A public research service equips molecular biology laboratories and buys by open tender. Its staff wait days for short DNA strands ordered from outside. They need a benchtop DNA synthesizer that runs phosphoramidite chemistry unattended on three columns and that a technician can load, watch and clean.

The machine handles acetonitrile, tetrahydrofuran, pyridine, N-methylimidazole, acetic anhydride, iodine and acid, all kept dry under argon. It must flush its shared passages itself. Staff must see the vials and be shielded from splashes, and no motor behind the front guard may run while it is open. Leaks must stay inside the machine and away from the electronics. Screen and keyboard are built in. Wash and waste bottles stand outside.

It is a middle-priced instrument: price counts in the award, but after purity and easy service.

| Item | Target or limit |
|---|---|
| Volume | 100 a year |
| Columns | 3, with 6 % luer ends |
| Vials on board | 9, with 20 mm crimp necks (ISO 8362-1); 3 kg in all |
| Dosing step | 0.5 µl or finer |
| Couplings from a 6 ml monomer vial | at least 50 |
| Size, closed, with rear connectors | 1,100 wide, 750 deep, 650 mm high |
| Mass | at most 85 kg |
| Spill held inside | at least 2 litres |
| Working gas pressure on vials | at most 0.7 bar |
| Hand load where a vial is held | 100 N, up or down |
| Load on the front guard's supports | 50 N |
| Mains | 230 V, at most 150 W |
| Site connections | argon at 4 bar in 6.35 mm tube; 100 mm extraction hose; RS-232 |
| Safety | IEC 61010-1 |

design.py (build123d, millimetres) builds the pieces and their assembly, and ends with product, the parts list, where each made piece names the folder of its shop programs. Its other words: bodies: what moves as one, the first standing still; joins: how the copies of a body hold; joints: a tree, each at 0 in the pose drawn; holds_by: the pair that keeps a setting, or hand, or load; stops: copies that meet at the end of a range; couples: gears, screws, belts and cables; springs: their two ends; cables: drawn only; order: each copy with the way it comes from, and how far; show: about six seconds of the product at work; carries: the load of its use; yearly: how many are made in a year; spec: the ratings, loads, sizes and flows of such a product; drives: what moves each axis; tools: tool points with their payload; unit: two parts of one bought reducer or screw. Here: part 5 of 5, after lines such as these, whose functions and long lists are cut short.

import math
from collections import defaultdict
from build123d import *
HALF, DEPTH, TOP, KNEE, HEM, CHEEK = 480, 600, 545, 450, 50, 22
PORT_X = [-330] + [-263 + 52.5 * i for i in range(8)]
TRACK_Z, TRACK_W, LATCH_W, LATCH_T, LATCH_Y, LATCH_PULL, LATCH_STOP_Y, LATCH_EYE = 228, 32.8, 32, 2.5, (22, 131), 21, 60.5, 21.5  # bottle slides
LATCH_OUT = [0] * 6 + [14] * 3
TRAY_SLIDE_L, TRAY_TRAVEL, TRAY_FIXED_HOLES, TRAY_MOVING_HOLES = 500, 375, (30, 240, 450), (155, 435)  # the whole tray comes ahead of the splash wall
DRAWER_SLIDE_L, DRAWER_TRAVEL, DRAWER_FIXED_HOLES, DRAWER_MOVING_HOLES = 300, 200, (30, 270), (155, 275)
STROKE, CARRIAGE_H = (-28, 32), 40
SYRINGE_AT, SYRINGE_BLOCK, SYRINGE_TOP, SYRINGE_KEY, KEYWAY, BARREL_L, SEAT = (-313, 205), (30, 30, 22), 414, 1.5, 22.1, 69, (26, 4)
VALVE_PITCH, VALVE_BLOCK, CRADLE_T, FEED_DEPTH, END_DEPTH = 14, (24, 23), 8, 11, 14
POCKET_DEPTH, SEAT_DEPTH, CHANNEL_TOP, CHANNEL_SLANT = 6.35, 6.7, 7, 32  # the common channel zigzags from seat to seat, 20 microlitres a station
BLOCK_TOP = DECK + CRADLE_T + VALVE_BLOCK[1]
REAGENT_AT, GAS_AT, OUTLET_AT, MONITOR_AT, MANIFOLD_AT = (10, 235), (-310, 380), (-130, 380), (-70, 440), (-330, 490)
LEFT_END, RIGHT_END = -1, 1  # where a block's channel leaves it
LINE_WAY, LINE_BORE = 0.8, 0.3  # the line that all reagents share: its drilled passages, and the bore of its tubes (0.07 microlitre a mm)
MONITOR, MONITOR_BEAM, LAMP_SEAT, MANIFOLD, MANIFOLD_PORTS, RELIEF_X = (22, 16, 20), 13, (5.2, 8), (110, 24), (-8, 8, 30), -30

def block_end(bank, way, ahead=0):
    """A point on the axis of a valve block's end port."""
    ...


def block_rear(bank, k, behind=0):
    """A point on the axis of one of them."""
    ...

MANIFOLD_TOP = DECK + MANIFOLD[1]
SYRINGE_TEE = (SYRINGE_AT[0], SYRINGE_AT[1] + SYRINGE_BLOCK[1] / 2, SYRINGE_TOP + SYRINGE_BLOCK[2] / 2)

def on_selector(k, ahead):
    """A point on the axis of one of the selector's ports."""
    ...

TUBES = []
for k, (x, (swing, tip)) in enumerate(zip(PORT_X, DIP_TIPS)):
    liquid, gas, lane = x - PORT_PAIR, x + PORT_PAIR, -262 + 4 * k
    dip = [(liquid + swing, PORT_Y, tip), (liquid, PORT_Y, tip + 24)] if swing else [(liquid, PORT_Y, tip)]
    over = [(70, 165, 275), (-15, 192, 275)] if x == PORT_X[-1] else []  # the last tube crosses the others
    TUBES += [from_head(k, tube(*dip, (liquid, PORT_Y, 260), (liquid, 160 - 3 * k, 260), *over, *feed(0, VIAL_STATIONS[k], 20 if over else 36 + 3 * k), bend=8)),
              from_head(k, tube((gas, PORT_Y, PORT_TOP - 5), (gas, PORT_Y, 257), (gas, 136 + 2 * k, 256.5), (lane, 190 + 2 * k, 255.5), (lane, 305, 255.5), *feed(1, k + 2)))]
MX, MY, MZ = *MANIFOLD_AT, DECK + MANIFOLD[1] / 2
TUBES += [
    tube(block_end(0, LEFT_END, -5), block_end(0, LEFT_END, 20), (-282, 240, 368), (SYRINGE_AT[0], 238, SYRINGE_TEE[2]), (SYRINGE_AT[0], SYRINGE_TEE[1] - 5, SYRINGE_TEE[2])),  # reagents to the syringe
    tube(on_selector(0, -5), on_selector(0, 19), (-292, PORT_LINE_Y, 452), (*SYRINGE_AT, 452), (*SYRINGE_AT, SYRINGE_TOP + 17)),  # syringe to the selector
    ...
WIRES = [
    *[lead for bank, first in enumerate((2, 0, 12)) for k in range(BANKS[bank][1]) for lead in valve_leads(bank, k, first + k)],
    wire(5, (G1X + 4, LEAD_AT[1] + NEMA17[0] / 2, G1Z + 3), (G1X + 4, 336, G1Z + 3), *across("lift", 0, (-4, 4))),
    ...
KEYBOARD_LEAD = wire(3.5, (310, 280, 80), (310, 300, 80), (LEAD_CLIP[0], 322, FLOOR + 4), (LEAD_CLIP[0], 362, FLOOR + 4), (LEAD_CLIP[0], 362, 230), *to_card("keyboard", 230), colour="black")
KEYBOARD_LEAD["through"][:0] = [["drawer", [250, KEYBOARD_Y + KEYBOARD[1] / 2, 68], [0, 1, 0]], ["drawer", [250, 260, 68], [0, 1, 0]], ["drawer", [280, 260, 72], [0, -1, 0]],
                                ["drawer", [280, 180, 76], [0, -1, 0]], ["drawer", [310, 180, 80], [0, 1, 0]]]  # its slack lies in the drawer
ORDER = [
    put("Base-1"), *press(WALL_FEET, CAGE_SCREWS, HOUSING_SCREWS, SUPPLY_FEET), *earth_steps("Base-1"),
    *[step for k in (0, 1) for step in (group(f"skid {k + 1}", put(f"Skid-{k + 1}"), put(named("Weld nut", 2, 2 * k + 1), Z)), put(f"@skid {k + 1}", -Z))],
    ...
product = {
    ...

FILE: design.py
    # Mains 230 V, 3.15 A fuse and two-pole switch in the inlet, to the supply; earth to a stud of its own in the base.
    # From two more studs, wires earth the supply, rear panel, right wall, bulkhead, control cover and monitor frame. The wet bay has 24 V at most.
    # 24 V 6.5 A: supply to the backplane and its 5 A fuse; on to the three cards and the fan (0.06 A), which blows inward and so keeps vapour out of the control bay.
    # Switched 24 V, from the processor card's watchdog: through a 1 A fuse to each valve board (83 mA a valve, eight at once), and through a 2 A fuse to the motor card's choppers.
    # 12 V 2 A: a converter on the video card, to the deflection board (1.25 A).
    # 5 V 0.5 A: a converter on each card and valve board, for logic, keyboard, encoders, home sensor, pressure switches and monitor lamp. The motor card's runs on when the watchdog trips.
    # Serial bus: a 74HCT244 on the processor card drives clock, data, selects and latches.
    # Lift stepper 0.7 A and selector stepper 1 A a phase, with their encoders: an A4988 chopper each on the motor card, an eight-core and a nine-core cable.
    # After each start the lift finds its home sensor and the selector its encoder's index.
    # Valves: a MOSFET and a clamp diode each on the varnished valve boards, a twin lead each. Home sensor: motor card inputs.
    # The line switch stops the lift at 1.2 bar, and the line's relief valve opens at 1.4.
    # The hood switch holds both choppers asleep while the hood is open. Its lead alone ends in a JST XH plug, whose housing goes on behind the bulkhead's grommet; the cards' other plugs are JST PH.
    # Leads with unlike pins have unlike numbers of ways: home sensor 3, keyboard 4, serial 5, valve links 6, monitor 7, lift 8, selector 9.
    # There is no stop button: the mains switch or the watchdog drops 24 V, the steppers stop and all valves spring shut.
    "cables": TUBES + WIRES + [KEYBOARD_LEAD],
    "order": ORDER,
    "show": [
        {"move": {"drawer": DRAWER_TRAVEL, "hood": 100, "tray": TRAY_TRAVEL}, "seconds": 1.2},
        {"move": {"hood": 0, "tray": 0, **{f"bottle slide {k}": -out for k, out in enumerate(LATCH_OUT, 1) if out}}, "seconds": 1.2},
        {"move": {"selector": 45}, "seconds": 0.3},
        {"move": {"lift": STROKE[0]}, "seconds": 0.9},
        {"move": {"selector": 180}, "seconds": 0.6},
        {"move": {"lift": STROKE[1]}, "seconds": 1.3},
        {"move": {"selector": 45, "drawer": 0}, "seconds": 0.6},
        {"move": {"lift": 0}, "seconds": 0.6},
        {"move": {"selector": 0}, "seconds": 0.3},
    ],
    "carries": [{"on": ["Port plate-1"], "newtons": 30}],
    "spec": {"size": [2 * HALF, None, TOP], "grams": 65000, "volts": 230, "watts": 150,
             "loads": [{"joint": "hood", "newtons": 50}, {"on": "Bottle slide-7", "newtons": 100, "way": [0, 0, -1], "at": [PORT_X[6], LATCH_Y[0] - LATCH_OUT[6] + 17, TRACK_Z]},
                       {"on": "Port head-1", "newtons": 100, "way": [0, 0, 1]}],
             "flows": [{"of": "acetonitrile", "bar": 0.7, "in": list(on_selector(0, -8)), "out": list(on_selector(k + 1, -8)), "open": {"selector": angle}, "shut": {"selector": abs(angle - 45)}, "bore": LINE_BORE}
                       for k, angle in enumerate((0, 90, 180, 270))]
             + [{"of": "acetonitrile", "bar": 0.7, "in": list(inlet), "out": list(outlet), "bore": LINE_BORE} for inlet, outlet in (
                 (block_rear(0, 1, -8), block_end(0, LEFT_END, -8)), ((OUTLET_AT[0] - VALVE_PITCH, OUTLET_AT[1], BLOCK_TOP - CHANNEL_TOP), block_end(2, RIGHT_END, -8)),
                 ((SYRINGE_AT[0], SYRINGE_TEE[1] - 8, SYRINGE_TEE[2]), (*SYRINGE_AT, SYRINGE_TEE[2] + 4)))]
             + [{"of": "argon", "bar": 0.7, "in": [MX - 50, MY, MZ], "out": [MX + MANIFOLD_PORTS[0], MY, MANIFOLD_TOP - 3], "bore": 1}]},
}
